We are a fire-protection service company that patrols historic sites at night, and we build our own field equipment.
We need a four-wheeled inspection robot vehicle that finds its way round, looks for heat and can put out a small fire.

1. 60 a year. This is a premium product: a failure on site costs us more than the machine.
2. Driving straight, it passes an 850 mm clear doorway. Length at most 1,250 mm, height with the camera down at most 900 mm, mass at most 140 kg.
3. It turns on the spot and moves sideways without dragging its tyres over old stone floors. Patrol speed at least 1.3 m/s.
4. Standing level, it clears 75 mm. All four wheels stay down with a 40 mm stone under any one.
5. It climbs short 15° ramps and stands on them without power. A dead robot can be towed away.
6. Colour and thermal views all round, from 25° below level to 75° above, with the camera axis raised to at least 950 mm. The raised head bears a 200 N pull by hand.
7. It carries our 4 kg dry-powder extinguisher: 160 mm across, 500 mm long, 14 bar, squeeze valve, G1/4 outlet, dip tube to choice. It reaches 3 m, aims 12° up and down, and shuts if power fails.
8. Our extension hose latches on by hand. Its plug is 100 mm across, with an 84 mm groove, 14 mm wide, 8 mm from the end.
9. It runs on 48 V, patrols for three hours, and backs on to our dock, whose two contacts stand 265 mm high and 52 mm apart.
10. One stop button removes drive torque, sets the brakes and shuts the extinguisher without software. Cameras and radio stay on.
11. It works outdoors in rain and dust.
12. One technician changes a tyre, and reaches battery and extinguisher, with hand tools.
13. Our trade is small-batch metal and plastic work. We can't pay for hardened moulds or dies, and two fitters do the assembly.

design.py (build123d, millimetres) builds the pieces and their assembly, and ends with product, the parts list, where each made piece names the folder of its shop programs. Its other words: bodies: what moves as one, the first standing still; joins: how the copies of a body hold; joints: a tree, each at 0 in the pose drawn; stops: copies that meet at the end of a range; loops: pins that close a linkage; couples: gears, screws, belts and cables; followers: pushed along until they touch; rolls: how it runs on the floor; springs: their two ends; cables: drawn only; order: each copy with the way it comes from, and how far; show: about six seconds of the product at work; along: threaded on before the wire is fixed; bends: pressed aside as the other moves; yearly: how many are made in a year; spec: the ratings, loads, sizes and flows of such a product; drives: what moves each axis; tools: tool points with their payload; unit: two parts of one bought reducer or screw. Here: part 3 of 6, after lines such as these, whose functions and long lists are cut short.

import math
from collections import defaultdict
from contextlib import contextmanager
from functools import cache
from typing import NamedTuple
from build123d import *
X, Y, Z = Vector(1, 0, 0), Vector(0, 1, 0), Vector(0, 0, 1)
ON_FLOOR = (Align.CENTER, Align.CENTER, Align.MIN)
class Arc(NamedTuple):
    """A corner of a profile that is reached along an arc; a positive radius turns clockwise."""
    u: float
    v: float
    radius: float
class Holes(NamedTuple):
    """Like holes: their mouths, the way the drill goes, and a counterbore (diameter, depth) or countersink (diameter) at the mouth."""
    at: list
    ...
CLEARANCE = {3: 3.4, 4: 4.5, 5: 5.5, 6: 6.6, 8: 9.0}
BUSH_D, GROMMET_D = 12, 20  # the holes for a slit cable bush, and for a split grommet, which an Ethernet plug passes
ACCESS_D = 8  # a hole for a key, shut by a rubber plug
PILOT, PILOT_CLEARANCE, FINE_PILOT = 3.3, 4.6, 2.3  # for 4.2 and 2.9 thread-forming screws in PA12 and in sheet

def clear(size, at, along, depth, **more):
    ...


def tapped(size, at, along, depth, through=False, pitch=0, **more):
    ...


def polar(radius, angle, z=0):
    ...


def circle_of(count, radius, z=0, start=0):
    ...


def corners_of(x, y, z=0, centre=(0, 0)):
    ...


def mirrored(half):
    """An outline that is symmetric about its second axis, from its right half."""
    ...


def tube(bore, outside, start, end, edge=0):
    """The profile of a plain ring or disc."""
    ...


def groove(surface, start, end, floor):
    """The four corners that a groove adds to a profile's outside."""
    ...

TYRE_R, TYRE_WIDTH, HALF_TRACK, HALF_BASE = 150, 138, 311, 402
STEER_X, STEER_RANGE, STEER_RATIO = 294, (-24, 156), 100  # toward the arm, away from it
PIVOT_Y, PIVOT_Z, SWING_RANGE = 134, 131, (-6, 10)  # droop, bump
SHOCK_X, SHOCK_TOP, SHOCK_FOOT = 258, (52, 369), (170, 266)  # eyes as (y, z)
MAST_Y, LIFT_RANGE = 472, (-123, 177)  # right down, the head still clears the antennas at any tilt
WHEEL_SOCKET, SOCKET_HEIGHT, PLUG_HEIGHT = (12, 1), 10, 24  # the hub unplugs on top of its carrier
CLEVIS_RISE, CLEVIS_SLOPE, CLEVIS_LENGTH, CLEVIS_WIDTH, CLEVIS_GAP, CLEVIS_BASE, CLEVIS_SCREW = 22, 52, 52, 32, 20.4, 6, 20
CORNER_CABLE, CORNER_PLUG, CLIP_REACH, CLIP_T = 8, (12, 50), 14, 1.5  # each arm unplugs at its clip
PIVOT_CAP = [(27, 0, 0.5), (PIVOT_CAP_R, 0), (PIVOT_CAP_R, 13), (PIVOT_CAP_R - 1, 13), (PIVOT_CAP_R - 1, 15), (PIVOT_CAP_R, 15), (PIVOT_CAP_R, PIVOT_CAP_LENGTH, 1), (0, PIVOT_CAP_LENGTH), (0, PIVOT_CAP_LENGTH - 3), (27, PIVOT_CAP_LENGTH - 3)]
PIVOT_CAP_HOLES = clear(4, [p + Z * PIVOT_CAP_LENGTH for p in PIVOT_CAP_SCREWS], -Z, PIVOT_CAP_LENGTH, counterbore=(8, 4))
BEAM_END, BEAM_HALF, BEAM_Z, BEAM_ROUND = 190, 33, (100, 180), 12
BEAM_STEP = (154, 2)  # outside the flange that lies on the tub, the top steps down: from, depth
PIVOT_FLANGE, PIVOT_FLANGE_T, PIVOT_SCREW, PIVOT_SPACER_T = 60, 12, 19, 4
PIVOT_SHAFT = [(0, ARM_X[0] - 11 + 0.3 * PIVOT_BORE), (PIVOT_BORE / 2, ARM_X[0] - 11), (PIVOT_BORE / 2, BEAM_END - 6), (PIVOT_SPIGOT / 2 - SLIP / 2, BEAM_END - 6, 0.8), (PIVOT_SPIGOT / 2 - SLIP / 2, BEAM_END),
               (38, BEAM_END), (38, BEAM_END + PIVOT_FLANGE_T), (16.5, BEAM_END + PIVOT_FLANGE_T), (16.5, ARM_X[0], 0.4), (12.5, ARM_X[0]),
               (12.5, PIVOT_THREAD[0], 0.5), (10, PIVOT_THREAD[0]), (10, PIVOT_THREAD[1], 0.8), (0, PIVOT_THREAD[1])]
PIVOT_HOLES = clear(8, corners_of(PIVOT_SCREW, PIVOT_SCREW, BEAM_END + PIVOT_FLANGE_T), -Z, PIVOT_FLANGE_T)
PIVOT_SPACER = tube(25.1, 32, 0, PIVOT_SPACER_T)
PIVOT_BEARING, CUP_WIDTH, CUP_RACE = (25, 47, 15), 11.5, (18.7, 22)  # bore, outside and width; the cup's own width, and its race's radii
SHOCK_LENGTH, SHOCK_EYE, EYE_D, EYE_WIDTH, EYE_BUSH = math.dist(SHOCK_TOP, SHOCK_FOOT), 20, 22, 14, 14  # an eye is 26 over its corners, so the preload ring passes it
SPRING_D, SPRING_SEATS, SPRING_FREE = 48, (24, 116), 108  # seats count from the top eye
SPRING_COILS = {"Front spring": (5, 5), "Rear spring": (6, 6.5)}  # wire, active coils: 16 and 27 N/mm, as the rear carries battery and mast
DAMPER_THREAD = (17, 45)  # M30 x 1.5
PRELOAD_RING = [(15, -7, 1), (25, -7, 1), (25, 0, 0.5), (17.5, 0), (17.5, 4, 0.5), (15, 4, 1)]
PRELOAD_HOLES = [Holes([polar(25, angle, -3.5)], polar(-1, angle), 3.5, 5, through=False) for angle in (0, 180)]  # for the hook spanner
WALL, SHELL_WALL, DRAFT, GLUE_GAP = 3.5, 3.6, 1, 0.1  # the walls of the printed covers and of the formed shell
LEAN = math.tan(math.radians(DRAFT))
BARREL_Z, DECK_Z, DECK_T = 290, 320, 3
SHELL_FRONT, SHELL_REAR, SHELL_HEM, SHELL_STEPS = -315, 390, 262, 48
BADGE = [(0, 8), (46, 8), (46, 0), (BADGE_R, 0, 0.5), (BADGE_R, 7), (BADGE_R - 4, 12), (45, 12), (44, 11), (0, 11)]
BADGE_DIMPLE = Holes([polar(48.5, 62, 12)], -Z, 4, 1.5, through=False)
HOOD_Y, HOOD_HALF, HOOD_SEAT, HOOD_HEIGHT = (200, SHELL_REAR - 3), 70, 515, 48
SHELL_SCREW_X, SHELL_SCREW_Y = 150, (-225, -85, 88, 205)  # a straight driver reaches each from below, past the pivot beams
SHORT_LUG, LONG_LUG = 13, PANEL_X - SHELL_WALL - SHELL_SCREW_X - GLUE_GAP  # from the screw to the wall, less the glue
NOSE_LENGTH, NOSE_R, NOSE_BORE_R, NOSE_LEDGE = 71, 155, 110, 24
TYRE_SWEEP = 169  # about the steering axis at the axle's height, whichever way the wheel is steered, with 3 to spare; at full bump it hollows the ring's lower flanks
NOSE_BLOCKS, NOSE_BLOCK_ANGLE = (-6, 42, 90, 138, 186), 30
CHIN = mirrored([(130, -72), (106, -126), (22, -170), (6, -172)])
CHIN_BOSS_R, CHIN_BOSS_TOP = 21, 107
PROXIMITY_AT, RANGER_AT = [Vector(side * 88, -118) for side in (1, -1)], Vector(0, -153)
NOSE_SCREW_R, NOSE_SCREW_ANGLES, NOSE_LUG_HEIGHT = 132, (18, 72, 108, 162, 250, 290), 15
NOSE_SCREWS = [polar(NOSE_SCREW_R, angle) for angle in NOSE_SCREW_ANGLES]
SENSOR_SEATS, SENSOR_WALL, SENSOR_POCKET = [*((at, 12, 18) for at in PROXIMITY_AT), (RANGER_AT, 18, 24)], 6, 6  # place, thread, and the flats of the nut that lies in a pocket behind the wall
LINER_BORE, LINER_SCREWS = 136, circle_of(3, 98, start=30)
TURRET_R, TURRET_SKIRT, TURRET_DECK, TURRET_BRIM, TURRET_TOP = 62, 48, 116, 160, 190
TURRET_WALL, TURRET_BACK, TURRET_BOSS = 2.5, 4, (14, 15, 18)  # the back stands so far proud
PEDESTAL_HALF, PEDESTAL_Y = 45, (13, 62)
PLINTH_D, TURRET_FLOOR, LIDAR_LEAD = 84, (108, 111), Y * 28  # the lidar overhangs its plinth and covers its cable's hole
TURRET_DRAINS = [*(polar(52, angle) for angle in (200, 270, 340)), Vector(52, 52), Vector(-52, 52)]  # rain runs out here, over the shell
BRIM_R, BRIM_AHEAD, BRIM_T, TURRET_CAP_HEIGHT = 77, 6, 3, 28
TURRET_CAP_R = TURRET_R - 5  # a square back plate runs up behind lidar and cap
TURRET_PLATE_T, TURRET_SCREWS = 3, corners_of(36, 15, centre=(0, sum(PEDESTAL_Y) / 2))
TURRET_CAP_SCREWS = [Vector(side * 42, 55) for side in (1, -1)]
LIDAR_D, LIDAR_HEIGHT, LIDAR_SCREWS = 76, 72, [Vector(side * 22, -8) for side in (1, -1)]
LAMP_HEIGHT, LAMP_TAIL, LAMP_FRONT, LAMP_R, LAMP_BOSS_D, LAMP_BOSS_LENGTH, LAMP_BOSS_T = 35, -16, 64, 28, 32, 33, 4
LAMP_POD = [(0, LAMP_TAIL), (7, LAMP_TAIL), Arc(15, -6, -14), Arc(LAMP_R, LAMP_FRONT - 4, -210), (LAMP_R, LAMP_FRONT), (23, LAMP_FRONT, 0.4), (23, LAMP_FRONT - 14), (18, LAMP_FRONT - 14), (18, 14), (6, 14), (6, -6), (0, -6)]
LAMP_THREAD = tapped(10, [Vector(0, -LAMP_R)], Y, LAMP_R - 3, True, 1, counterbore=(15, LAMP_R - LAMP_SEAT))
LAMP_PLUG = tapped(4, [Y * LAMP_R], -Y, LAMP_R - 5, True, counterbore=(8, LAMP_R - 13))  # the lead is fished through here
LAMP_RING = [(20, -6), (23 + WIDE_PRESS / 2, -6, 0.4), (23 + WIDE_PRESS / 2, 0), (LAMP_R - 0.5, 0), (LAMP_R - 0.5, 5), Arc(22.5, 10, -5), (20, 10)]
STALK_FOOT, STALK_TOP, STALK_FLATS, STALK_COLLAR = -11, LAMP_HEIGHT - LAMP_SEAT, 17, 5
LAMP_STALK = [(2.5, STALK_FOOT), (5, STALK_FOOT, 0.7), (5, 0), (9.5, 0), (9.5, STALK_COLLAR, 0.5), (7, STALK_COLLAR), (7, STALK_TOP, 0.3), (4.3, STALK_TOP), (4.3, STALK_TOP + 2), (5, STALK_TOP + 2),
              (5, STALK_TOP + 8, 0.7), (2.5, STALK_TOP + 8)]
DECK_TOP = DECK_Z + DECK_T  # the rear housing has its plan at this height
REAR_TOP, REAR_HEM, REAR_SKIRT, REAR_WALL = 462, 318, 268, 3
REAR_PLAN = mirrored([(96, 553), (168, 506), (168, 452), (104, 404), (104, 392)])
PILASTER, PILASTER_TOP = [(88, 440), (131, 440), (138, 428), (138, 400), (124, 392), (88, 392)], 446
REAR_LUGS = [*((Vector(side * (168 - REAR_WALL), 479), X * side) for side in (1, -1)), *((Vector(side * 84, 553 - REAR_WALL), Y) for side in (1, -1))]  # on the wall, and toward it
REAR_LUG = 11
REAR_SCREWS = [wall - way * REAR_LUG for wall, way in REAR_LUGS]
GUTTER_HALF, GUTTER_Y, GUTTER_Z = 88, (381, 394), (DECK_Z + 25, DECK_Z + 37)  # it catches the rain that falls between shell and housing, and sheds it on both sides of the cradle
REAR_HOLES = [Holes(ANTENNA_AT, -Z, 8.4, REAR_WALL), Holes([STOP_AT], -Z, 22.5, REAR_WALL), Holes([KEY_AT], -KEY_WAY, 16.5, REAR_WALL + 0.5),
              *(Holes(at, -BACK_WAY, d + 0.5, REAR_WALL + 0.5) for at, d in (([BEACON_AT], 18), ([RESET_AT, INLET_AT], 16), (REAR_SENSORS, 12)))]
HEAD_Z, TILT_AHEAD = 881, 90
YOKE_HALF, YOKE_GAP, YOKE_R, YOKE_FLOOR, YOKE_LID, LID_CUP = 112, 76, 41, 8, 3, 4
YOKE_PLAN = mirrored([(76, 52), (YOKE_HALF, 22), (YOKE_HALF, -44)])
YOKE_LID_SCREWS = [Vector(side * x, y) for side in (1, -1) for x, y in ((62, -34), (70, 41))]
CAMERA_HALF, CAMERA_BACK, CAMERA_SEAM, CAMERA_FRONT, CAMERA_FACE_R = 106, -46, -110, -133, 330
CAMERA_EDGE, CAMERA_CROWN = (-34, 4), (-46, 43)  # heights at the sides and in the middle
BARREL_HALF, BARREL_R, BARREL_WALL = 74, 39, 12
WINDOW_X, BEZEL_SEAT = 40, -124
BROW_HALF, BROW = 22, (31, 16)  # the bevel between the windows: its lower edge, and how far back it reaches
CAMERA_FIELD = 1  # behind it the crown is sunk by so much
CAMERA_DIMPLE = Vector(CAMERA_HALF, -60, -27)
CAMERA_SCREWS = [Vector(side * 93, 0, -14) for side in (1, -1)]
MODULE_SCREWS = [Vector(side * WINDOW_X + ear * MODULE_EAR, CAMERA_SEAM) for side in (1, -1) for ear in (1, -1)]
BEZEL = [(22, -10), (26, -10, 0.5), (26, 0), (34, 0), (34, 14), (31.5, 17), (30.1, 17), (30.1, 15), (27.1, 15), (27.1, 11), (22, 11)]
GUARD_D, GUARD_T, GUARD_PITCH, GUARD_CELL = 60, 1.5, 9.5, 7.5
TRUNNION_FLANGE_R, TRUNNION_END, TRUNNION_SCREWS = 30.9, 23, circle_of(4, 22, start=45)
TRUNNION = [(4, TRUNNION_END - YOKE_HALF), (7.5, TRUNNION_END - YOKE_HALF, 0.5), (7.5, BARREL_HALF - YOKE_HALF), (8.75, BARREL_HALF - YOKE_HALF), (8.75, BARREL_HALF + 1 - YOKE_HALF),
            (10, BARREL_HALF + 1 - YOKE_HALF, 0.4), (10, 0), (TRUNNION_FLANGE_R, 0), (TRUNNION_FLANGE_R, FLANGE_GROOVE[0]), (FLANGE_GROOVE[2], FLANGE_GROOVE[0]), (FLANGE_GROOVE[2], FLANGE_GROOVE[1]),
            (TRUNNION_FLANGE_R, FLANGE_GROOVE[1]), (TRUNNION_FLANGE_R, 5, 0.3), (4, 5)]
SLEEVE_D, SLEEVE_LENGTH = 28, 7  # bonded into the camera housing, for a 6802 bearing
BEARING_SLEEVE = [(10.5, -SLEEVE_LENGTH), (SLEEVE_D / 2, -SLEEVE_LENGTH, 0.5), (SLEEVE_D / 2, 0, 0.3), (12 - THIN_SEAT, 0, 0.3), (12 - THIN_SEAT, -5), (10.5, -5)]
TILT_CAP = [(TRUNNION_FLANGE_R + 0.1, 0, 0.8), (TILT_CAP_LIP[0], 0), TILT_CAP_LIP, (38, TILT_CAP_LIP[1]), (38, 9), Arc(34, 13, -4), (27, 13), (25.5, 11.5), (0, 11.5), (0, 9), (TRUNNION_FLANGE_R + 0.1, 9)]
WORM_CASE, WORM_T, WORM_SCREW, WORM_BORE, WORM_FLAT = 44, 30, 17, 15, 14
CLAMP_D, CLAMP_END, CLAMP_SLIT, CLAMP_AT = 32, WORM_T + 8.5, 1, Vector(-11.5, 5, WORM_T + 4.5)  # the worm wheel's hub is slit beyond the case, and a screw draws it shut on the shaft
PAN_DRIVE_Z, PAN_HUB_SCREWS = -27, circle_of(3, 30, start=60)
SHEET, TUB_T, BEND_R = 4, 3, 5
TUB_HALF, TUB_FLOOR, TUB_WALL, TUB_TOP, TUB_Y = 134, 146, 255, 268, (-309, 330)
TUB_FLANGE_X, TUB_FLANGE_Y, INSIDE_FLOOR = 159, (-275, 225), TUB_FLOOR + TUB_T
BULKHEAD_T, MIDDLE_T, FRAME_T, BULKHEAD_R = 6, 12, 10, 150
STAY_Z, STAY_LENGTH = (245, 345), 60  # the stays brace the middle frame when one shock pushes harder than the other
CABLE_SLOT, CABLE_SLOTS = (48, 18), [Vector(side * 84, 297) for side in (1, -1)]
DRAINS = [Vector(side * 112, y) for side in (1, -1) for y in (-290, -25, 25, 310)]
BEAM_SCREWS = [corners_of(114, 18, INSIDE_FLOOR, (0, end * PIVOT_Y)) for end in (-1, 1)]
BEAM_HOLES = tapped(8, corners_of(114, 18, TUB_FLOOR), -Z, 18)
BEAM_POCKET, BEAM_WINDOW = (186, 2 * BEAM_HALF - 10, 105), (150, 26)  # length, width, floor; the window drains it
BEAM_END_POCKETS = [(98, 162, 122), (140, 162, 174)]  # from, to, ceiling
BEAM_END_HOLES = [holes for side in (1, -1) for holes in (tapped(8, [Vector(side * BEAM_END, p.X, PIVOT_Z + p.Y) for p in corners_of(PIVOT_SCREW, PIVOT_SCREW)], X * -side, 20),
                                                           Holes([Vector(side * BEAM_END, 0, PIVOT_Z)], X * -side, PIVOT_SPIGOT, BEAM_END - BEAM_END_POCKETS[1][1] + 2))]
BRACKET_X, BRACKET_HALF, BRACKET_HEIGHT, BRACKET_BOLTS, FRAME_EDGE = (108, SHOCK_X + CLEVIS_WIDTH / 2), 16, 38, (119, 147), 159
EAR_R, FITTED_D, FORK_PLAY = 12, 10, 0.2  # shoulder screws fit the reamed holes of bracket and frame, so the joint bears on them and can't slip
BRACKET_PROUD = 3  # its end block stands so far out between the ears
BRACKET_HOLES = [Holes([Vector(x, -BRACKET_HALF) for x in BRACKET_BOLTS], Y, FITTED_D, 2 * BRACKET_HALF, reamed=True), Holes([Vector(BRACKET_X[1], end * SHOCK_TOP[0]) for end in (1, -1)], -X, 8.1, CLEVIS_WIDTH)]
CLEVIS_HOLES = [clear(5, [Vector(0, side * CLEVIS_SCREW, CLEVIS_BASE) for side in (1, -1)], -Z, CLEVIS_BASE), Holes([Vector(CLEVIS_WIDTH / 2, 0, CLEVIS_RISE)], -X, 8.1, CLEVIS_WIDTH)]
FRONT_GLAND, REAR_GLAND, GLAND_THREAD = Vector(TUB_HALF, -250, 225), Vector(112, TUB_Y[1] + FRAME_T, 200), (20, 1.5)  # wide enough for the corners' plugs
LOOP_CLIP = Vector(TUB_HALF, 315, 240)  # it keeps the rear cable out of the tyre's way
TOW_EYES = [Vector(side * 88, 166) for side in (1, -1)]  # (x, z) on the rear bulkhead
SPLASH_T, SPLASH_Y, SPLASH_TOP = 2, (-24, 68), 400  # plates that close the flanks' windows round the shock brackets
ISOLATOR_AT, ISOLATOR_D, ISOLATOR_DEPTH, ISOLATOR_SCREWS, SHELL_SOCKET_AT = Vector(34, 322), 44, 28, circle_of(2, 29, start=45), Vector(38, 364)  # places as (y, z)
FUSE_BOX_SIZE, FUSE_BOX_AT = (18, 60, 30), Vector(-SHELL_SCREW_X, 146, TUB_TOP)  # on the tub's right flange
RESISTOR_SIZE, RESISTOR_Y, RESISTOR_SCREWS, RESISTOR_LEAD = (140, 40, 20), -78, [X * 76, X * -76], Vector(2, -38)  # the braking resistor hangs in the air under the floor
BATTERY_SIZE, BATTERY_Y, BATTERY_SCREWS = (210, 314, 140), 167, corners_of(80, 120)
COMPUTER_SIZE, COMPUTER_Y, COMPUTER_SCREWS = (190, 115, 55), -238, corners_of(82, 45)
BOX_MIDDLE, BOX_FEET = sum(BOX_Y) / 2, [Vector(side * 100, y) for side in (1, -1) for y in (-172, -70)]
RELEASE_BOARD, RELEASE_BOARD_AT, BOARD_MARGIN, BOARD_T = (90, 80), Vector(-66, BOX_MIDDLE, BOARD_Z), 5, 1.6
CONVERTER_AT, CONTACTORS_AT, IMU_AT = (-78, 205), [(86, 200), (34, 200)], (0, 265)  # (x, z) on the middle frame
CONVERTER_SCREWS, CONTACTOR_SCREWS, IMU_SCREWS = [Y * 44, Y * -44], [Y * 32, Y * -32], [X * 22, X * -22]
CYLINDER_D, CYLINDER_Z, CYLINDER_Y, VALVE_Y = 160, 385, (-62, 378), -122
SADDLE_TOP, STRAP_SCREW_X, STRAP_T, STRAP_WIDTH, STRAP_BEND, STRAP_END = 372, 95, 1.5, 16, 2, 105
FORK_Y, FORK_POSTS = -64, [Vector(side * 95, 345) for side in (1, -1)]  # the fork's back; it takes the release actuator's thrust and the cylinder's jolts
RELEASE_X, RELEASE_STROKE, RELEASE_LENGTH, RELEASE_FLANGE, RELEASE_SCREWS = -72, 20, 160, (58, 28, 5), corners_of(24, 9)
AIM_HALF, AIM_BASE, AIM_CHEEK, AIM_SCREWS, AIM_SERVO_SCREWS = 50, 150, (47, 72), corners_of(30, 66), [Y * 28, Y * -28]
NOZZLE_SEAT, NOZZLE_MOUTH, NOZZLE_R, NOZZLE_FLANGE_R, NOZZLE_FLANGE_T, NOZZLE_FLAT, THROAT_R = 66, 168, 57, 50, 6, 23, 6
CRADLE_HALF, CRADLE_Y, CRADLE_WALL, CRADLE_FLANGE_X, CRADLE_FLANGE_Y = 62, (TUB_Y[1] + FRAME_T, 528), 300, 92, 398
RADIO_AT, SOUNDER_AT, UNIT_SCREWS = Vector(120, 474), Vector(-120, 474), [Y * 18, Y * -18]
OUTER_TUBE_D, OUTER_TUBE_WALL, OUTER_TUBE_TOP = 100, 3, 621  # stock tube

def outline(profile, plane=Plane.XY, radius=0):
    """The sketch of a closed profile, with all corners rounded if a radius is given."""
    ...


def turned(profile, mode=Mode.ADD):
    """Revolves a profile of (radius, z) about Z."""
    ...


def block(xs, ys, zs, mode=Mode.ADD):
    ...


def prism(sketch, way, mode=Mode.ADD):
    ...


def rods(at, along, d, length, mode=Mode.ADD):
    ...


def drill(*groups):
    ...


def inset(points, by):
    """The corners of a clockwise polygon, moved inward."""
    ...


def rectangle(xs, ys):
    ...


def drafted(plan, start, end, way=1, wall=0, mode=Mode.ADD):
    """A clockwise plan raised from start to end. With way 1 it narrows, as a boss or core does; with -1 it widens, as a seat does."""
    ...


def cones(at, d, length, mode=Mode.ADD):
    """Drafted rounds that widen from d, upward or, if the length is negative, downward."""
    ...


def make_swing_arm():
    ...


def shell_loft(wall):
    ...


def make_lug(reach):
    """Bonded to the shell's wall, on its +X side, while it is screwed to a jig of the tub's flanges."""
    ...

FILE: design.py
def make_long_lug():
    return make_lug(LONG_LUG)


def hood_body(wall):
    """Two fins and a crown between them, all rising toward the mast."""
    front, rear = HOOD_Y
    sections = []
    for y, height in ((front + 3 * wall, 24), (front + 35, 28), (front + 70, 37), (front + 110, 45), (front + 150, HOOD_HEIGHT), (rear - wall, HOOD_HEIGHT - 1)):
        edge, rise = height - wall - 9 * (y < front + 20), height - wall
        half = [(38, rise - 5), (43, rise - 7), (50 - wall, (rise + edge) / 2), (60 - wall, edge), (HOOD_HALF - wall, edge / 4 - wall), (HOOD_HALF - wall, -2 * wall)]
        if wall:
            half[2:4] = [(50, rise - 7), (56, rise - 8)]
        with BuildSketch(Plane.XZ.offset(-y)) as section:
            with BuildLine():
                ThreePointArc((-half[0][0], half[0][1]), (0, rise), half[0])
                Polyline(*mirrored(half))
            make_face()
        sections.append(section.sketch.face().outer_wire())
    return Solid.make_loft(sections)


def make_hood():
    """Its rim follows the shell's back, to which it is bonded."""
    with BuildPart() as hood:
        add(hood_body(0))
        add(hood_body(WALL), mode=Mode.SUBTRACT)
        add(Pos(Z * (GLUE_GAP - HOOD_SEAT)) * shell_loft(0), mode=Mode.SUBTRACT)
    return hood.part


def make_top_cap():
    with BuildPart() as cap:
        turned(BADGE)
        drill(BADGE_DIMPLE)
    return cap.part


def wheel_room(wall):
    """What the front tyres sweep at full bump, in the nose's own axes."""
    pivot = Vector(PIVOT_Y, PIVOT_Z)
    ahead, height, _ = pivot + (Vector(HALF_BASE, TYRE_R) - pivot).rotate(Axis.Z, SWING_RANGE[1])
    with Locations(*(Vector(side * STEER_X, height - BARREL_Z, ahead + SHELL_FRONT) for side in (1, -1))):
        Sphere(TYRE_SWEEP + wall, rotation=(90, 90, 0), mode=Mode.SUBTRACT)


@cache
def nose_body(wall):
    """Built along Z, which points ahead; Y is up. To its outside, or with a wall to its inside."""
    flat = lambda point: (point.X, point.Y)
    with BuildPart() as wedges:
        for angle in NOSE_BLOCKS:
            drafted([flat(polar(radius, angle + side * NOSE_BLOCK_ANGLE / 2)) for radius, side in ((90, 1), (180, 1), (180, -1), (90, -1))], 0, NOSE_LENGTH + 5, 1, wall)
        turned(inset([(100, -9), (100, NOSE_LENGTH), (131, NOSE_LENGTH), (140, 42), (NOSE_R - 2, 38), (NOSE_R - 1, -9)], wall), Mode.INTERSECT)
    with BuildPart() as body:
        turned(inset([(100, -9), (100, NOSE_LENGTH), (119, NOSE_LENGTH), (139, 42), (146, 24), (NOSE_R - 29 * LEAN, 20), (NOSE_R, -9)], wall))
        add(wedges.part)
        drafted(CHIN, 0, NOSE_LENGTH - wall, 1, wall)
        for at in (*PROXIMITY_AT, RANGER_AT):
            drafted([flat(at + p) for p in reversed(circle_of(6, CHIN_BOSS_R))], 0, CHIN_BOSS_TOP - wall, 1, wall)
        cones([Z * 0], 2 * (NOSE_BORE_R + wall), NOSE_LENGTH + 1, Mode.SUBTRACT)
        split(bisect_by=Plane.XY)
        wheel_room(wall)
        for angle in (NOSE_BLOCKS[1] - 2, NOSE_BLOCKS[3] + 2)[:0 if wall else 2]:  # grooves across the band
            drafted([flat(Vector(*p).rotate(Axis.Z, angle)) for p in rectangle((NOSE_R - 1.5, NOSE_R + 3), (-3, 3))], 0, 40, -1, mode=Mode.SUBTRACT)
    return body.part


def make_nose_ring():
    """Its lugs take thread-forming screws from behind the bulkhead."""
    with BuildPart() as lug:
        block((NOSE_BORE_R + 1.5, NOSE_SCREW_R + 6), (-5, 5), (0, NOSE_LUG_HEIGHT))
    with BuildPart() as ring:
        add(nose_body(0))
        add(nose_body(WALL), mode=Mode.SUBTRACT)
        add([lug.part.rotate(Axis.Z, angle) for angle in NOSE_SCREW_ANGLES])
        for at, d, flats in SENSOR_SEATS:
            rods([at + Z * CHIN_BOSS_TOP], -Z, 1.5 * CHIN_BOSS_R, SENSOR_WALL + SENSOR_POCKET)
            drill(Holes([at + Z * CHIN_BOSS_TOP], -Z, d + 0.5, SENSOR_WALL))
            with BuildSketch(Plane.XY.offset(CHIN_BOSS_TOP - SENSOR_WALL)), Locations(at):
                RegularPolygon(flats / 2 + 0.2, 6, major_radius=False)
            extrude(amount=-SENSOR_POCKET, mode=Mode.SUBTRACT)
        drill(Holes(NOSE_SCREWS, Z, PILOT, NOSE_LUG_HEIGHT))
    return ring.part


def make_nose_liner():
    outside = NOSE_BORE_R - 0.5
    with BuildPart() as liner:
        turned([(outside - 3, 0), (outside, 0), (outside, NOSE_LEDGE), (LINER_BORE / 2, NOSE_LEDGE), (LINER_BORE / 2, NOSE_LEDGE - 3), (outside - 3, NOSE_LEDGE - 3)])
        rods(LINER_SCREWS, Z, 11, NOSE_LEDGE - 1)
        drill(Holes(LINER_SCREWS, Z, PILOT, 15))
    return liner.part


def turret_plan(radius, z, ahead=0, wall=0):
    """Round in front, square behind."""
    with BuildSketch(Plane.XY.offset(z)) as plan:
        with BuildLine():
            ThreePointArc((-radius, -ahead), (0, -ahead - radius), (radius, -ahead))
            Polyline((radius, -ahead), (min(radius, TURRET_R), TURRET_R - wall), (-min(radius, TURRET_R), TURRET_R - wall), (-radius, -ahead))
        make_face()
    return plan.sketch


LIDAR_HOLES = clear(4, [p + Z * TURRET_FLOOR[0] for p in LIDAR_SCREWS], Z, TURRET_DECK - TURRET_FLOOR[0])


def make_turret():
    pedestal, back = (2 * PEDESTAL_HALF, PEDESTAL_Y[1] - PEDESTAL_Y[0]), TURRET_R + TURRET_BACK
    with BuildPart() as turret:
        prism(turret_plan(TURRET_R, TURRET_SKIRT), Z * (TURRET_BRIM - TURRET_SKIRT))
        block((-TURRET_R + 0.5, TURRET_R - 0.5), (TURRET_R - 1, back), (TURRET_SKIRT + 2, TURRET_BRIM))
        for start, end in ((TURRET_SKIRT, TURRET_FLOOR[0]), (TURRET_FLOOR[1], TURRET_BRIM - BRIM_T)):
            prism(turret_plan(TURRET_R - TURRET_WALL, start, wall=TURRET_WALL - TURRET_BACK), Z * (end - start), Mode.SUBTRACT)
        rods([Z * TURRET_FLOOR[1]], Z, PLINTH_D, TURRET_DECK - TURRET_FLOOR[1])
        prism(turret_plan(BRIM_R, TURRET_BRIM - BRIM_T, BRIM_AHEAD), Z * BRIM_T)
        with BuildSketch():
            with Locations((0, sum(PEDESTAL_Y) / 2)):
                RectangleRounded(*pedestal, 4)
                RectangleRounded(*(size - 2 * TURRET_WALL for size in pedestal), 4 - TURRET_WALL, mode=Mode.SUBTRACT)
        extrude(amount=TURRET_FLOOR[0] + 2)
        with Locations(*TURRET_SCREWS):
            Box(*TURRET_BOSS, align=ON_FLOOR)
        block((-PEDESTAL_HALF, PEDESTAL_HALF), (TURRET_R - 5, back), (TURRET_SKIRT + 2, TURRET_FLOOR[0]))  # above the skirt, the pedestal shares the turret's back
        block((TURRET_WALL - PEDESTAL_HALF, PEDESTAL_HALF - TURRET_WALL), (TURRET_R - 6, back - TURRET_WALL), (TURRET_SKIRT + 2 + TURRET_WALL, TURRET_FLOOR[0]), Mode.SUBTRACT)
        block((-48, 48), (49, TURRET_R), (TURRET_BRIM - 1, TURRET_TOP))  # the post behind the lidar leaves it 270 degrees
        block((-TURRET_CAP_R, TURRET_CAP_R), (TURRET_CAP_R, TURRET_R), (TURRET_BRIM - 1, TURRET_TOP))
        block((-35, 35), (49 + TURRET_WALL, TURRET_R - TURRET_WALL), (TURRET_BRIM - BRIM_T, TURRET_TOP - TURRET_WALL), Mode.SUBTRACT)
        drill(Holes([Z * TURRET_BRIM], -Z, 94, BRIM_T + 1), Holes([LIDAR_LEAD + Z * TURRET_FLOOR[0]], Z, GROMMET_D, TURRET_DECK - TURRET_FLOOR[0]), LIDAR_HOLES,
              Holes([p + Z * TURRET_FLOOR[0] for p in TURRET_DRAINS], Z, 8, TURRET_FLOOR[1] - TURRET_FLOOR[0]),
              Holes(TURRET_SCREWS, Z, PILOT, 15), Holes([p + Z * TURRET_TOP for p in TURRET_CAP_SCREWS], -Z, PILOT, 15))
    return turret.part


TURRET_CAP_HOLES = Holes([p + Z * TURRET_CAP_HEIGHT for p in TURRET_CAP_SCREWS], -Z, PILOT_CLEARANCE, TURRET_CAP_HEIGHT, counterbore=(9, TURRET_CAP_HEIGHT - 4))


def make_turret_cap():
    with BuildPart() as cap:
        prism(turret_plan(BRIM_R, 0, BRIM_AHEAD), Z * BRIM_T)
        prism(turret_plan(TURRET_CAP_R, 0, -12), Z * (TURRET_CAP_HEIGHT - 6))
        loft([turret_plan(TURRET_CAP_R, TURRET_CAP_HEIGHT - 6, -12), turret_plan(TURRET_R - 15, TURRET_CAP_HEIGHT, -12, 1)], ruled=True)
        block((-TURRET_CAP_R, TURRET_CAP_R), (TURRET_CAP_R, TURRET_R), (0, TURRET_CAP_HEIGHT))
        prism(turret_plan(TURRET_R - 13, 0, -12, 17), Z * (TURRET_CAP_HEIGHT - 6), Mode.SUBTRACT)
        drill(TURRET_CAP_HOLES)
    return cap.part


TURRET_PLATE_HOLES, TURRET_WAY = Holes(TURRET_SCREWS, Z, PILOT_CLEARANCE, TURRET_PLATE_T), Holes([Y * sum(PEDESTAL_Y) / 2], Z, GROMMET_D, TURRET_PLATE_T)


def make_turret_plate():
    """It spreads the turret's screws under the shell.."""
    with BuildPart() as plate:
        prism(outline(rectangle((-PEDESTAL_HALF, PEDESTAL_HALF), PEDESTAL_Y), radius=4), Z * TURRET_PLATE_T)
        drill(TURRET_PLATE_HOLES, TURRET_WAY)
    return plate.part


def make_lamp_pod():
    with BuildPart() as pod:
        turned(LAMP_POD)
        drill(LAMP_THREAD, LAMP_PLUG)
    return pod.part


def make_lamp_ring():
    with BuildPart() as ring:
        turned(LAMP_RING)
    return ring.part


def make_lamp_stalk():
    with BuildPart() as stalk:
        turned(LAMP_STALK)
        with BuildSketch():
            RegularPolygon(STALK_FLATS / 2, 6, major_radius=False)
        extrude(amount=LAMP_HEIGHT, both=True, mode=Mode.INTERSECT)
    return stalk.part


@cache
def rear_body(wall):
    """To its outside, or with a wall to its inside."""
    pilasters = [PILASTER, [(-x, y) for x, y in reversed(PILASTER)]]
    with BuildPart() as body:
        for plan, top, bevel in ((REAR_PLAN, REAR_TOP, 5), *((plan, PILASTER_TOP, 8) for plan in pilasters)):
            levels = [(REAR_SKIRT, wall), (top - bevel - 0.4 * wall, wall), (top - wall, bevel + 0.4 * wall)]
            loft([outline(inset(plan, by + (z - DECK_TOP) * LEAN), Plane.XY.offset(z)) for z, by in levels], ruled=True)
    return body.part


@cache
def rear_hollow():
    """The inside and the openings. Below the hem only the pilasters' outer walls stay, as skirts."""
    with BuildPart() as below:
        block((-180, 180), (380, 560), (REAR_SKIRT, REAR_HEM))
        for xs in ((120, 150), (-150, -120)):
            drafted(rectangle(xs, (385, 427)), REAR_SKIRT, REAR_HEM, -1, mode=Mode.SUBTRACT)
    with BuildPart() as hollow:
        add([rear_body(REAR_WALL), below.part])
        drafted(rectangle((-94, 94), (385, 400)), REAR_HEM, DECK_Z + 25)
        cones([Vector(0, MAST_Y, REAR_TOP)], OUTER_TUBE_D + 1, -6)
        drafted(rectangle((-8, 8), (MAST_Y, MAST_Y + OUTER_TUBE_D / 2 + 11)), REAR_TOP - 6, REAR_TOP)  # the reed switches pass here
    return hollow.part


def make_rear_housing():
    with BuildPart() as housing:
        add(rear_body(0))
        add(rear_hollow(), mode=Mode.SUBTRACT)
        (lip, wall), (floor, brim) = GUTTER_Y, GUTTER_Z
        gutter = [(lip, floor), (wall, floor), (wall, floor + REAR_WALL), (lip + REAR_WALL, floor + REAR_WALL), (lip + REAR_WALL, brim), (lip, brim)]
        prism(outline(gutter, Plane.YZ.offset(-GUTTER_HALF)), X * 2 * GUTTER_HALF)
        with Locations(*(Plane(wall + Z * DECK_TOP, x_dir=way, z_dir=Z) for wall, way in REAR_LUGS)), Locations((1, 0)):
            Box(REAR_LUG + 7, 12, 15, align=(Align.MAX, Align.CENTER, Align.MIN))
        drill(*REAR_HOLES, Holes([p + Z * DECK_TOP for p in REAR_SCREWS], Z, PILOT, 15))
    return housing.part


# ---------------------------------------------------------------- camera head


PAN_DRIVE_HOLES = clear(3, corners_of(WORM_SCREW, WORM_SCREW, -YOKE_R), Z, YOKE_R + PAN_DRIVE_Z, counterbore=(6.2, 4))
PAN_ACCESS = Holes([Vector(CLAMP_AT.X, YOKE_PLAN[0][1], PAN_DRIVE_Z + CLAMP_AT.Z)], -Y, ACCESS_D, WALL)  # to the clamp's screw


def make_yoke():
    arm_x = (YOKE_GAP, YOKE_HALF)
    with BuildPart() as yoke:
        prism(outline(YOKE_PLAN, Plane.XY.offset(-YOKE_R)), Z * 2 * YOKE_R)
        for side in (1, -1):
            block([side * x for x in arm_x], (-TILT_AHEAD, -40), (-YOKE_R, YOKE_R))
            rods([Vector(side * YOKE_GAP, -TILT_AHEAD)], X * side, 2 * YOKE_R, YOKE_HALF - YOKE_GAP)
        prism(outline([(0, -YOKE_R - 0.1), (53, -YOKE_R + 9), (53, -YOKE_R - 1)], Plane.YZ.offset(-120)), X * 70, Mode.SUBTRACT)
        prism(outline([(0, -YOKE_R - 0.1), (53, -YOKE_R + 9), (53, -YOKE_R - 1)], Plane.YZ.offset(120)), X * -70, Mode.SUBTRACT)
        prism(outline(inset(YOKE_PLAN, WALL), Plane.XY.offset(-YOKE_R + 12)), Z * 2 * YOKE_R, Mode.SUBTRACT)
        for half, rear in ((46, 44), (YOKE_HALF - 12, 15)):
            block((-half, half), (-40, rear), (-YOKE_R + YOKE_FLOOR, 0), Mode.SUBTRACT)
        prism(outline(inset(YOKE_PLAN, 1.5), Plane.XY.offset(YOKE_R - YOKE_LID)), Z * YOKE_LID, Mode.SUBTRACT)
        for side in (1, -1):
            block((side * (YOKE_GAP + WALL), side * (YOKE_HALF - 12)), (-TILT_AHEAD, -38), (-YOKE_R + 12, YOKE_R - 8), Mode.SUBTRACT)
            rods([Vector(side * (YOKE_GAP + WALL), -TILT_AHEAD)], X * side, 2 * YOKE_R - 10, YOKE_HALF - 12 - YOKE_GAP - WALL, Mode.SUBTRACT)
            drill(Holes([Vector(side * YOKE_HALF, -TILT_AHEAD)], X * -side, 20.2, YOKE_HALF - YOKE_GAP),
                  Holes([Vector(side * YOKE_HALF, p.X - TILT_AHEAD, p.Y) for p in TRUNNION_SCREWS], X * -side, PILOT, 13))
        rods([p + Z * (YOKE_R - YOKE_LID - LID_CUP) for p in YOKE_LID_SCREWS], -Z, 16, 16)
        rods(corners_of(WORM_SCREW, WORM_SCREW, -YOKE_R), Z, 9, YOKE_R + PAN_DRIVE_Z)
        drill(Holes([p + Z * (YOKE_R - YOKE_LID - LID_CUP) for p in YOKE_LID_SCREWS], -Z, PILOT, 16), Holes([Z * -YOKE_R], Z, 38, YOKE_R + PAN_DRIVE_Z),
              PAN_DRIVE_HOLES, PAN_ACCESS, clear(4, [p - Z * YOKE_R for p in PAN_HUB_SCREWS], Z, YOKE_FLOOR))
    return yoke.part


LID_HOLES = Holes([p + Z * YOKE_LID for p in YOKE_LID_SCREWS], -Z, PILOT_CLEARANCE, YOKE_LID + LID_CUP, counterbore=(8.6, LID_CUP))


def make_yoke_lid():
    with BuildPart() as lid:
        prism(outline(inset(YOKE_PLAN, 1.8)), Z * YOKE_LID)
        rods(YOKE_LID_SCREWS, -Z, 12, LID_CUP)
        drill(LID_HOLES)
    return lid.part


def camera_section(y, wall=0):
    """The head seen from the front: arched above and below."""
    half, (low, high), (keel, crown) = CAMERA_HALF - wall, CAMERA_EDGE, CAMERA_CROWN
    with BuildSketch(Plane.XZ.offset(-y)) as section:
        with BuildLine():
            top = ThreePointArc((-half, high - wall / 2), (0, crown - wall), (half, high - wall / 2))
            bottom = ThreePointArc((-half, low + wall), (0, keel + wall), (half, low + wall))
            Line(top @ 0, bottom @ 0)
            Line(top @ 1, bottom @ 1)
        make_face()
    return section.sketch


def camera_field():
    length = Y * (CAMERA_FRONT - CAMERA_BACK)
    with BuildPart() as field:
        block((-BROW_HALF, BROW_HALF), (CAMERA_FRONT, CAMERA_BACK), (BROW[0], CAMERA_CROWN[1] + 1))
        prism(camera_section(CAMERA_BACK, CAMERA_FIELD), length, Mode.SUBTRACT)
    return field.part


CAMERA_HOLES = Holes([p + Y * CAMERA_BACK for p in CAMERA_SCREWS], -Y, 3.3, CAMERA_BACK - CAMERA_SEAM, counterbore=(11, CAMERA_BACK - CAMERA_SEAM - 3.5))
TILT_DRIVE_HOLES = clear(3, [Vector(BARREL_HALF, p.X, p.Y) for p in corners_of(WORM_SCREW, WORM_SCREW)], -X, BARREL_WALL, counterbore=(6.5, 6))
TILT_ACCESS = Holes([Vector(BARREL_HALF - BARREL_WALL - CLAMP_AT.Z, CLAMP_AT.X, 2.5 - BARREL_R)], Z, ACCESS_D, BARREL_WALL)  # to the clamp's screw
CAMERA_SEATS = [Holes([X * side * BARREL_HALF], X * -side, SLEEVE_D + 0.3, SLEEVE_LENGTH, through=False) for side in (1, -1)]


def make_camera_housing():
    """Built about the tilt axis."""
    inside = BARREL_HALF - BARREL_WALL
    with BuildPart() as housing:
        prism(camera_section(CAMERA_BACK), Y * (CAMERA_SEAM - CAMERA_BACK))
        rods([X * -BARREL_HALF], X, 2 * BARREL_R, 2 * BARREL_HALF)
        block((-BARREL_HALF, BARREL_HALF), (CAMERA_BACK - 2, 0), (-BARREL_R + 2, BARREL_R - 3))
        add(camera_field(), mode=Mode.SUBTRACT)
        prism(camera_section(CAMERA_BACK - WALL, WALL), Y * (CAMERA_SEAM - CAMERA_BACK), Mode.SUBTRACT)
        rods([X * -inside], X, 2 * (BARREL_R - WALL), 2 * inside, Mode.SUBTRACT)
        block((-inside, inside), (CAMERA_BACK - 5, 0), (-32, 23), Mode.SUBTRACT)
        rods([p + Y * CAMERA_BACK for p in CAMERA_SCREWS], -Y, 20, CAMERA_BACK - CAMERA_SEAM)
        drill(CAMERA_HOLES, Holes([X * -BARREL_HALF], X, 20, 2 * BARREL_HALF), *CAMERA_SEATS, TILT_DRIVE_HOLES, TILT_ACCESS)
        rods(TILT_ACCESS.at, -Z, ACCESS_D + 4, 3, Mode.SUBTRACT)  # a seat for the plug
        drill(*(Holes([Vector(side * CAMERA_DIMPLE.X, CAMERA_DIMPLE.Y, CAMERA_DIMPLE.Z)], X * -side, 7, 2) for side in (1, -1)))
    return housing.part


def make_camera_face():
    windows = [Vector(side * WINDOW_X, CAMERA_FRONT) for side in (1, -1)]
    with BuildPart() as face:
        prism(camera_section(CAMERA_SEAM), Y * (CAMERA_FRONT - CAMERA_SEAM - 1))
        with Locations((0, CAMERA_FRONT + CAMERA_FACE_R)):
            Cylinder(CAMERA_FACE_R, 120, rotation=(0, 0, 90), mode=Mode.INTERSECT)
        prism(outline([(CAMERA_FRONT, BROW[0]), (CAMERA_FRONT, CAMERA_CROWN[1]), (CAMERA_FRONT + BROW[1], CAMERA_CROWN[1])], Plane.YZ.offset(-BROW_HALF)), X * 2 * BROW_HALF, Mode.SUBTRACT)
        add(camera_field(), mode=Mode.SUBTRACT)
        drill(Holes(windows, Y, 52.4, 30, counterbore=(68.4, BEZEL_SEAT - CAMERA_FRONT)))
        drill(Holes([p + Y * CAMERA_SEAM for p in CAMERA_SCREWS], -Y, FINE_PILOT, 7), Holes(MODULE_SCREWS, -Y, FINE_PILOT, 9))
    return face.part


def make_window_bezel():
    with BuildPart() as bezel:
        turned(BEZEL)
    return bezel.part


def make_window_guard():
    cells = [polar(GUARD_PITCH * i, 90) + polar(GUARD_PITCH * j, 30) for i in range(-2, 3) for j in range(-2, 3) if abs(i + j) <= 2]
    with BuildPart() as guard:
        with BuildSketch():
            Circle(GUARD_D / 2)
            with Locations(*cells):
                RegularPolygon(GUARD_CELL / 2, 6, major_radius=False, mode=Mode.SUBTRACT)
            for k in range(6):
                SlotArc(Edge.make_circle(26, start_angle=60 * k - 18, end_angle=60 * k + 18), 2.4, mode=Mode.SUBTRACT)
        extrude(amount=GUARD_T)
    return guard.part


TRUNNION_HOLES = Holes([p + Z * 5 for p in TRUNNION_SCREWS], -Z, PILOT_CLEARANCE, 5)
TRUNNION_FLAT = (TRUNNION_END - YOKE_HALF, BARREL_HALF - BARREL_WALL + 2 - YOKE_HALF)
TRUNNION_PORT = -22  # the camera cable leaves the bore here


def trunnion_port():
    with BuildSketch(Plane.YZ) as port:
        with Locations((0, TRUNNION_PORT)):
            SlotOverall(19, 8.5, rotation=90)
    return port.sketch


def make_trunnion():
    with BuildPart() as trunnion:
        turned(TRUNNION)
        block((WORM_FLAT - WORM_BORE / 2, 10), (-10, 10), TRUNNION_FLAT, Mode.SUBTRACT)
        prism(trunnion_port(), X * 11, Mode.SUBTRACT)
        drill(TRUNNION_HOLES)
    return trunnion.part


def make_bearing_sleeve():
    with BuildPart() as sleeve:
        turned(BEARING_SLEEVE)
    return sleeve.part


def make_tilt_cap():
    with BuildPart() as cap:
        turned(TILT_CAP)
    return cap.part


# ---------------------------------------------------------------- pivots and shocks


def make_mirrored_arm():
    with BuildPart() as arm:
        add(make_swing_arm())
        mirror(about=Plane.XZ, mode=Mode.REPLACE)
    return arm.part


def pivot_flange():
    with BuildSketch(Plane.XY.offset(BEAM_END)) as flange:
        RectangleRounded(PIVOT_FLANGE, PIVOT_FLANGE, 12)
    return flange.sketch


def make_pivot_shaft():
    with BuildPart() as shaft:
        turned(PIVOT_SHAFT)
        prism(pivot_flange().moved(Pos(0, 0, -10)), Z * 120, Mode.INTERSECT)
        drill(PIVOT_HOLES)
    return shaft.part


def make_pivot_cup():
    """Its back, at z = 0, lies on the arm's shoulder."""
    outside = PIVOT_BEARING[1] / 2
    with BuildPart() as cup:
        turned([(CUP_RACE[0], 0), (outside, 0, 0.6), (outside, CUP_WIDTH), (CUP_RACE[1], CUP_WIDTH)])
    return cup.part


def make_pivot_cone():
    """With its rollers and its seal."""
    bore_d, outside, width = PIVOT_BEARING
    with BuildPart() as cone:
        turned([(bore_d / 2, 0), (CUP_RACE[0] - 0.02, 0), (CUP_RACE[1] - 0.02, CUP_WIDTH), (CUP_RACE[1] - 0.02, width - 2), (outside / 2 - 0.05, width - 2), (outside / 2 - 0.05, width - 0.5), (17, width - 0.5), (17, width),
                (bore_d / 2, width, 0.6)])
    return cone.part


def make_pivot_spacer():
    with BuildPart() as spacer:
        turned(PIVOT_SPACER)
    return spacer.part


def make_pivot_cap():
    with BuildPart() as cap:
        turned(PIVOT_CAP)
        drill(PIVOT_CAP_HOLES)
    return cap.part


def beam_end_pockets(start, end):
    with BuildSketch(Plane.XY.offset(BEAM_Z[0])) as pockets:
        with GridLocations(start + end, 0, 2, 1):
            RectangleRounded(end - start, 2 * (BEAM_HALF - BEAM_ROUND), 9.5)
    return pockets.sketch


def beam_window():
    with BuildSketch(Plane.XY.offset(BEAM_Z[0])) as window:
        SlotOverall(*BEAM_WINDOW)
    return window.sketch

def make_pivot_beam():
    with BuildPart() as beam:
        block((-BEAM_END, BEAM_END), (-BEAM_HALF, BEAM_HALF), BEAM_Z)
        fillet(beam.edges().filter_by(Axis.X).group_by(Axis.Z)[0], BEAM_ROUND)
        block((-TUB_HALF - 0.8, TUB_HALF + 0.8), (-BEAM_HALF, BEAM_HALF), (TUB_FLOOR, BEAM_Z[1]), Mode.SUBTRACT)
        for side in (1, -1):
            block((side * BEAM_STEP[0], side * BEAM_END), (-BEAM_HALF, BEAM_HALF), (BEAM_Z[1] - BEAM_STEP[1], BEAM_Z[1]), Mode.SUBTRACT)
        with BuildSketch(Plane.XY.offset(BEAM_POCKET[2])):
            RectangleRounded(*BEAM_POCKET[:2], 12)
        extrude(amount=TUB_FLOOR - BEAM_POCKET[2], mode=Mode.SUBTRACT)
        prism(beam_window(), Z * (BEAM_POCKET[2] - BEAM_Z[0]), Mode.SUBTRACT)
        for start, end, ceiling in BEAM_END_POCKETS:
            prism(beam_end_pockets(start, end), Z * (ceiling - BEAM_Z[0]), Mode.SUBTRACT)
        drill(BEAM_HOLES, *BEAM_END_HOLES)
    return beam.part


def bracket_fork():
    """It straddles the middle frame."""
    start, end = BRACKET_X[0] - 7, FRAME_EDGE + 8
    with BuildSketch(Plane.XY.offset(-BRACKET_HEIGHT / 2)) as fork:
        with Locations(((start + end) / 2, 0)):
            SlotOverall(end - start, MIDDLE_T + FORK_PLAY)
    return fork.sketch


def bracket_pocket():
    with BuildSketch(Plane.XY.offset(-BRACKET_HEIGHT / 2)) as pocket:
        with Locations((220, 0)):
            RectangleRounded(94, 2 * BRACKET_HALF - 10, 6.5)
    return pocket.sketch


def make_shock_bracket():
    """The left one, about the height of the shocks' eyes."""
    reach = SHOCK_TOP[0] + EAR_R
    with BuildPart() as bracket:
        with BuildSketch(Plane.XY.offset(-EAR_R)):
            with Locations((SHOCK_X, 0)):
                Rectangle(CLEVIS_WIDTH, 2 * reach)
        extrude(amount=2 * EAR_R)
        fillet(bracket.edges().filter_by(Axis.X), EAR_R - 2)
        block(BRACKET_X, (-BRACKET_HALF, BRACKET_HALF), (-BRACKET_HEIGHT / 2, BRACKET_HEIGHT / 2))
        fillet([edge for edge in bracket.edges().filter_by(Axis.Z) if abs(edge.length - 2 * EAR_R) < 0.1], 6.5)
        with BuildSketch(Plane.XY.offset(-BRACKET_HEIGHT / 2)):
            with Locations((BRACKET_X[1], 0)):
                Rectangle(2 * BRACKET_PROUD, 2 * BRACKET_HALF)
            with Locations(*((BRACKET_X[1] + 6.5, side * BRACKET_HALF) for side in (1, -1))):
                Circle(6.5, mode=Mode.SUBTRACT)
        extrude(amount=BRACKET_HEIGHT)
        with BuildSketch(Plane.XY.offset(-BRACKET_HEIGHT / 2)):
            with Locations((SHOCK_X, reach + 22), (SHOCK_X, -reach - 22)):
                RectangleRounded(CLEVIS_GAP, 2 * reach, 6.5)
        extrude(amount=BRACKET_HEIGHT, mode=Mode.SUBTRACT)
        prism(bracket_fork(), Z * BRACKET_HEIGHT, Mode.SUBTRACT)
        prism(bracket_pocket(), Z * (BRACKET_HEIGHT - 5), Mode.SUBTRACT)
        drill(*BRACKET_HOLES)
    return bracket.part


def make_shock_clevis():
    with BuildPart() as clevis:
        side = [(-CLEVIS_LENGTH / 2, 0), (CLEVIS_LENGTH / 2, 0), (CLEVIS_LENGTH / 2, CLEVIS_BASE), (16.5, CLEVIS_BASE), Arc(11, CLEVIS_BASE + 5.5, 5.5), (11, CLEVIS_RISE), Arc(0, CLEVIS_RISE + 11, -11),
                Arc(-11, CLEVIS_RISE, -11), (-11, CLEVIS_BASE + 5.5), Arc(-16.5, CLEVIS_BASE, 5.5), (-CLEVIS_LENGTH / 2, CLEVIS_BASE)]
        prism(outline(side, Plane.YZ.offset(-CLEVIS_WIDTH / 2)), X * CLEVIS_WIDTH)
        block((-CLEVIS_GAP / 2, CLEVIS_GAP / 2), (-20, 20), (CLEVIS_BASE, 40), Mode.SUBTRACT)
        drill(*CLEVIS_HOLES)
    return clevis.part


def shock_travel(swing):
    """How much longer the shock is than as drawn, with the arm swung up by that angle."""
    pivot = Vector(PIVOT_Y, PIVOT_Z)
    return (pivot + (Vector(*SHOCK_FOOT) - pivot).rotate(Axis.Z, swing) - Vector(*SHOCK_TOP)).length - SHOCK_LENGTH


SHOCK_STROKE = (shock_travel(SWING_RANGE[1]), shock_travel(SWING_RANGE[0]))
SHOCK_PISTON = (62, 70)


def damper_eye(z):
    for d, width in ((EYE_D, EYE_WIDTH), (EYE_BUSH, SHOCK_EYE)):
        rods([Vector(-width / 2, 0, z)], X, d, width)
    rods([Vector(-SHOCK_EYE / 2, 0, z)], X, 8.05, SHOCK_EYE, Mode.SUBTRACT)


def make_damper_body():
    """Z runs from the top eye down the shock."""
    room = (SHOCK_PISTON[0] + SHOCK_STROKE[0], SHOCK_PISTON[1] + SHOCK_STROKE[1])
    with BuildPart() as body:
        turned([(0, 5), (6.5, 5), (6.5, DAMPER_THREAD[0] - 2), (15, DAMPER_THREAD[0]), (15, DAMPER_THREAD[1]), (14, DAMPER_THREAD[1] + 1), (14, 90), (5.05, 90), (5.05, room[1]), (11, room[1]), (11, room[0]), (0, room[0])])
        damper_eye(0)
    return body.part


def make_damper_rod():
    seat = SPRING_SEATS[1]
    with BuildPart() as rod:
        turned([(0, SHOCK_PISTON[0]), (10.95, SHOCK_PISTON[0]), (10.95, SHOCK_PISTON[1]), (5, SHOCK_PISTON[1]), (5, seat - 3), (17.5, seat - 3), (17.5, seat), (25, seat), (25, seat + 5), (12, seat + 10), (12, seat + 15),
                (15, seat + 15), (15, seat + 26), (6.5, seat + 28), (6.5, SHOCK_LENGTH - 5), (0, SHOCK_LENGTH - 5)])
        rods([Vector(-17, 0, seat + 20.5)], X, 9, 34)  # rebound adjuster
        damper_eye(SHOCK_LENGTH)
    return rod.part


def make_preload_ring():
    with BuildPart() as ring:
        turned(PRELOAD_RING)
        drill(*PRELOAD_HOLES)
    return ring.part


def make_spring(piece):
    with BuildPart() as spring:
        turned(tube(SPRING_D - 2 * SPRING_COILS[piece][0], SPRING_D, 0, SPRING_SEATS[1] - SPRING_SEATS[0]))
    return spring.part


def make_front_spring():
    return make_spring("Front spring")


def make_rear_spring():
    return make_spring("Rear spring")


def clipped(d):
    """The middle of what a clip holds."""
    return Vector(CLIP_REACH, 0, d / 2 + CLIP_T + 0.1)


def make_cable_clip(d, screw):
    """What it holds runs along Y."""
    with BuildPart() as clip:
        block((-6, CLIP_REACH), (-6, 6), (0, CLIP_T))
        rods([clipped(d) - Y * 6], Y, d + 2 * CLIP_T, 12)
        rods([clipped(d) - Y * 6], Y, d, 12, Mode.SUBTRACT)
        drill(clear(screw, [Z * 0], Z, CLIP_T))
    return clip.part


def make_corner_plug():
    """Plug and socket, mated."""
    radius, half = CORNER_PLUG[0] / 2, CORNER_PLUG[1] / 2
    with BuildPart() as plug:
        turned([(0, -half), (CORNER_CABLE / 2, -half), (radius, 8 - half), *groove(radius, 9, 10, radius - 0.5), (radius, half - 8), (CORNER_CABLE / 2, half), (0, half)])
    return plug.part


# ---------------------------------------------------------------- chassis


def channel(half, floor, top, flange, sheet):
    """The section of a bent trough whose edges turn outward."""
    inner, wide = half - sheet, BEND_R + sheet
    right = [(half - wide, floor), Arc(half, floor + wide, -wide), (half, top - wide), Arc(half + BEND_R, top - sheet, BEND_R), (flange, top - sheet), (flange, top), (half + BEND_R, top),
             Arc(inner, top - wide, -wide), (inner, floor + wide), Arc(half - wide, floor + sheet, BEND_R)]
    with BuildSketch(Plane.XZ) as section:
        add(outline([(0, floor), *right, (0, floor + sheet)]))
        mirror(about=Plane.YZ)
    return section.sketch


def board_holes(size, at=Vector()):
    return corners_of(size[0] / 2 - BOARD_MARGIN, size[1] / 2 - BOARD_MARGIN, at.Z, (at.X, at.Y))


def floor_points(points, y):
    return [p + Vector(0, y, TUB_FLOOR) for p in points]


TUB_HOLES = [clear(8, BEAM_SCREWS[0] + BEAM_SCREWS[1], -Z, TUB_T), clear(6, floor_points(BATTERY_SCREWS, BATTERY_Y), Z, TUB_T), clear(4, floor_points(COMPUTER_SCREWS, COMPUTER_Y), Z, TUB_T),
             Holes(floor_points(BOX_FEET, 0), Z, PILOT_CLEARANCE, TUB_T), Holes(floor_points(DRAINS, 0), Z, 8, TUB_T), clear(4, floor_points(RESISTOR_SCREWS, RESISTOR_Y), Z, TUB_T),
             Holes(floor_points([RESISTOR_LEAD], 0), Z, BUSH_D, TUB_T)]
TUB_FLANGE_HOLES = clear(5, [Vector(side * SHELL_SCREW_X, y, TUB_TOP - TUB_T) for side in (1, -1) for y in SHELL_SCREW_Y], Z, TUB_T)
FUSE_BOX_HOLES = clear(4, [FUSE_BOX_AT + p - Z * TUB_T for p in UNIT_SCREWS], Z, TUB_T)
TUB_WALL_HOLES = [Holes([Vector(side * at.X, at.Y, at.Z)], X * -side, d, TUB_T) for side in (1, -1) for at, d in ((FRONT_GLAND, GLAND_THREAD[0] + 0.25), (LOOP_CLIP, CLEARANCE[5]))]


def make_tub():
    with BuildPart() as tub:
        prism(channel(TUB_HALF, TUB_FLOOR, TUB_TOP, TUB_FLANGE_X, TUB_T).moved(Pos(0, TUB_Y[0])), Y * (TUB_Y[1] - TUB_Y[0]))
        for ends in zip(TUB_Y, TUB_FLANGE_Y):
            block((-200, 200), ends, (TUB_WALL, TUB_TOP), Mode.SUBTRACT)
        drill(*TUB_HOLES, TUB_FLANGE_HOLES, FUSE_BOX_HOLES, *TUB_WALL_HOLES)
    return tub.part


# The three frames lie flat: X is across the robot, Y is the height, and Z points ahead.
BULKHEAD_HOLES = [Holes([p + Y * BARREL_Z for p in NOSE_SCREWS + LINER_SCREWS], Z, PILOT_CLEARANCE, BULKHEAD_T),
                  Holes([*(p + Y * BARREL_Z for p in PROXIMITY_AT), Y * (BARREL_Z - 128)], Z, BUSH_D, BULKHEAD_T), Holes([Y * BARREL_Z], Z, 2 * NOZZLE_FLANGE_R + 4, BULKHEAD_T)]
BULKHEAD_THREADS = [tapped(size, [p + at for p in points], Z, BULKHEAD_T, True) for size, points, at in ((5, AIM_SCREWS, Y * BARREL_Z), (4, RELEASE_SCREWS, Vector(RELEASE_X, CYLINDER_Z)))]


def make_front_bulkhead():
    with BuildPart() as bulkhead:
        with BuildSketch() as plate:
            with Locations((0, BARREL_Z)):
                Circle(BULKHEAD_R)
            with Locations((0, TUB_FLOOR - 6 + 60)):
                RectangleRounded(2 * TUB_HALF + 12, 120, 12)
        extrude(amount=BULKHEAD_T)
        drill(*BULKHEAD_HOLES, *BULKHEAD_THREADS)
    return bulkhead.part


def saddle():
    """The top edge of a frame, from right to left, with the bed of the cylinder."""
    radius = CYLINDER_D / 2
    edge = math.sqrt(radius ** 2 - (CYLINDER_Z - SADDLE_TOP) ** 2)
    return [(edge, SADDLE_TOP), Arc(0, CYLINDER_Z - radius, radius), Arc(-edge, SADDLE_TOP, radius)]


def frame_window(x, z, width, height):
    with Locations((x, z)):
        RectangleRounded(width, height, 8, mode=Mode.SUBTRACT)


def cable_slots():
    with Locations(*CABLE_SLOTS):
        SlotOverall(*CABLE_SLOT, mode=Mode.SUBTRACT)


MIDDLE_STRAP_THREADS, REAR_STRAP_THREADS = (tapped(5, [Vector(side * STRAP_SCREW_X, SADDLE_TOP, thickness / 2) for side in (1, -1)], -Y, 12) for thickness in (MIDDLE_T, FRAME_T))
FRAME_HOLES = Holes([Vector(side * x, SHOCK_TOP[1], MIDDLE_T) for side in (1, -1) for x in BRACKET_BOLTS], -Z, FITTED_D, MIDDLE_T, reamed=True)
FRAME_UNITS = [("Converter", CONVERTER_AT, CONVERTER_SCREWS), *(("Contactor", at, CONTACTOR_SCREWS) for at in CONTACTORS_AT), ("Inertial unit", IMU_AT, IMU_SCREWS)]
FRAME_THREADS = [*(tapped(4, [p + Vector(*at, MIDDLE_T) for p in points], -Z, MIDDLE_T, True) for _, at, points in FRAME_UNITS), tapped(6, [p + Z * MIDDLE_T for p in FORK_POSTS], -Z, MIDDLE_T, True)]
REAR_GLANDS = tapped(GLAND_THREAD[0], [Vector(side * REAR_GLAND.X, REAR_GLAND.Z) for side in (1, -1)], Z, FRAME_T, True, GLAND_THREAD[1])
TOW_THREADS = tapped(8, TOW_EYES, Z, FRAME_T, True)


def make_middle_frame():
    inner, top = TUB_HALF - TUB_T, SHOCK_TOP[1] + BRACKET_HEIGHT / 2
    right = [(inner, INSIDE_FLOOR, BEND_R + 1), (inner, 205), (inner - 16, 211), (inner - 16, 239), (inner, 245), (inner, TUB_TOP + 6), (FRAME_EDGE, 335), (FRAME_EDGE, top), (BRACKET_X[0], top), (BRACKET_X[0], SADDLE_TOP)]
    with BuildPart() as frame:
        with BuildSketch():
            add(outline([*right, *saddle(), *mirrored(right)[len(right):]]))
            frame_window(-15, 200, 58, 80)
            frame_window(62, 200, 80, 46)
            cable_slots()
        extrude(amount=MIDDLE_T)
        drill(FRAME_HOLES, MIDDLE_STRAP_THREADS, *FRAME_THREADS)
    return frame.part


def make_frame_stay():
    """Its edge on x = 0 stands against the middle frame, and its foot lies on the tub's wall."""
    with BuildPart() as stay:
        prism(outline([(0, STAY_Z[0]), (STAY_LENGTH, STAY_Z[0]), (STAY_LENGTH, TUB_TOP), (10, STAY_Z[1]), (0, STAY_Z[1])]), Z * SHEET)
    return stay.part


def make_splash_plate():
    """X runs along the robot, and Y is the height."""
    with BuildPart() as plate:
        with BuildSketch():
            add(outline(rectangle(SPLASH_Y, (TUB_TOP - TUB_T, SPLASH_TOP)), radius=3))
            with Locations((0, SHOCK_TOP[1])):
                Rectangle(2 * BRACKET_HALF + 1, BRACKET_HEIGHT + 1, mode=Mode.SUBTRACT)
        extrude(amount=SPLASH_T)
    return plate.part


ISOLATOR_HOLES = Holes([p - Z * 3 for p in ISOLATOR_SCREWS], Z, PILOT_CLEARANCE, 3)


def make_service_plate():
    """The right splash plate.."""
    with BuildPart() as plate:
        add(make_splash_plate())
        drill(Holes([ISOLATOR_AT], Z, ISOLATOR_D + 0.5, SPLASH_T), Holes([ISOLATOR_AT + p for p in ISOLATOR_SCREWS], Z, PILOT, SPLASH_T), Holes([SHELL_SOCKET_AT], Z, WHEEL_SOCKET[0] + 0.3, SPLASH_T))
    return plate.part


def make_frame_grommet():
    length, width = CABLE_SLOT
    with BuildPart() as grommet:
        for more, reach in ((0.4, -FRAME_T), (6, 1.5)):
            with BuildSketch():
                SlotOverall(length + more, width + more)
                SlotOverall(length - 4, width - 4, mode=Mode.SUBTRACT)
            extrude(amount=reach)
    return grommet.part


def make_rear_bulkhead():
    right = [(CRADLE_HALF + 3, BEAM_Z[0]), (CRADLE_HALF + 15, TUB_FLOOR - 6), (TUB_HALF, TUB_FLOOR - 6, 8), (TUB_HALF, TUB_WALL + 3),  # flush with the tub, for the tyres to steer past
             (STRAP_END + 13, TUB_WALL + 25), (STRAP_END + 13, 305), (STRAP_END + 3, 325), (STRAP_END + 3, SADDLE_TOP)]
    with BuildPart() as bulkhead:
        with BuildSketch():
            add(outline([*right, *saddle(), *mirrored(right)[len(right):]]))
            frame_window(0, 230, 96, 116)
            for side in (1, -1):
                frame_window(side * 92, 249, 44, 50)
            cable_slots()
        extrude(amount=FRAME_T)
        drill(REAR_STRAP_THREADS, REAR_GLANDS, TOW_THREADS)
    return bulkhead.part
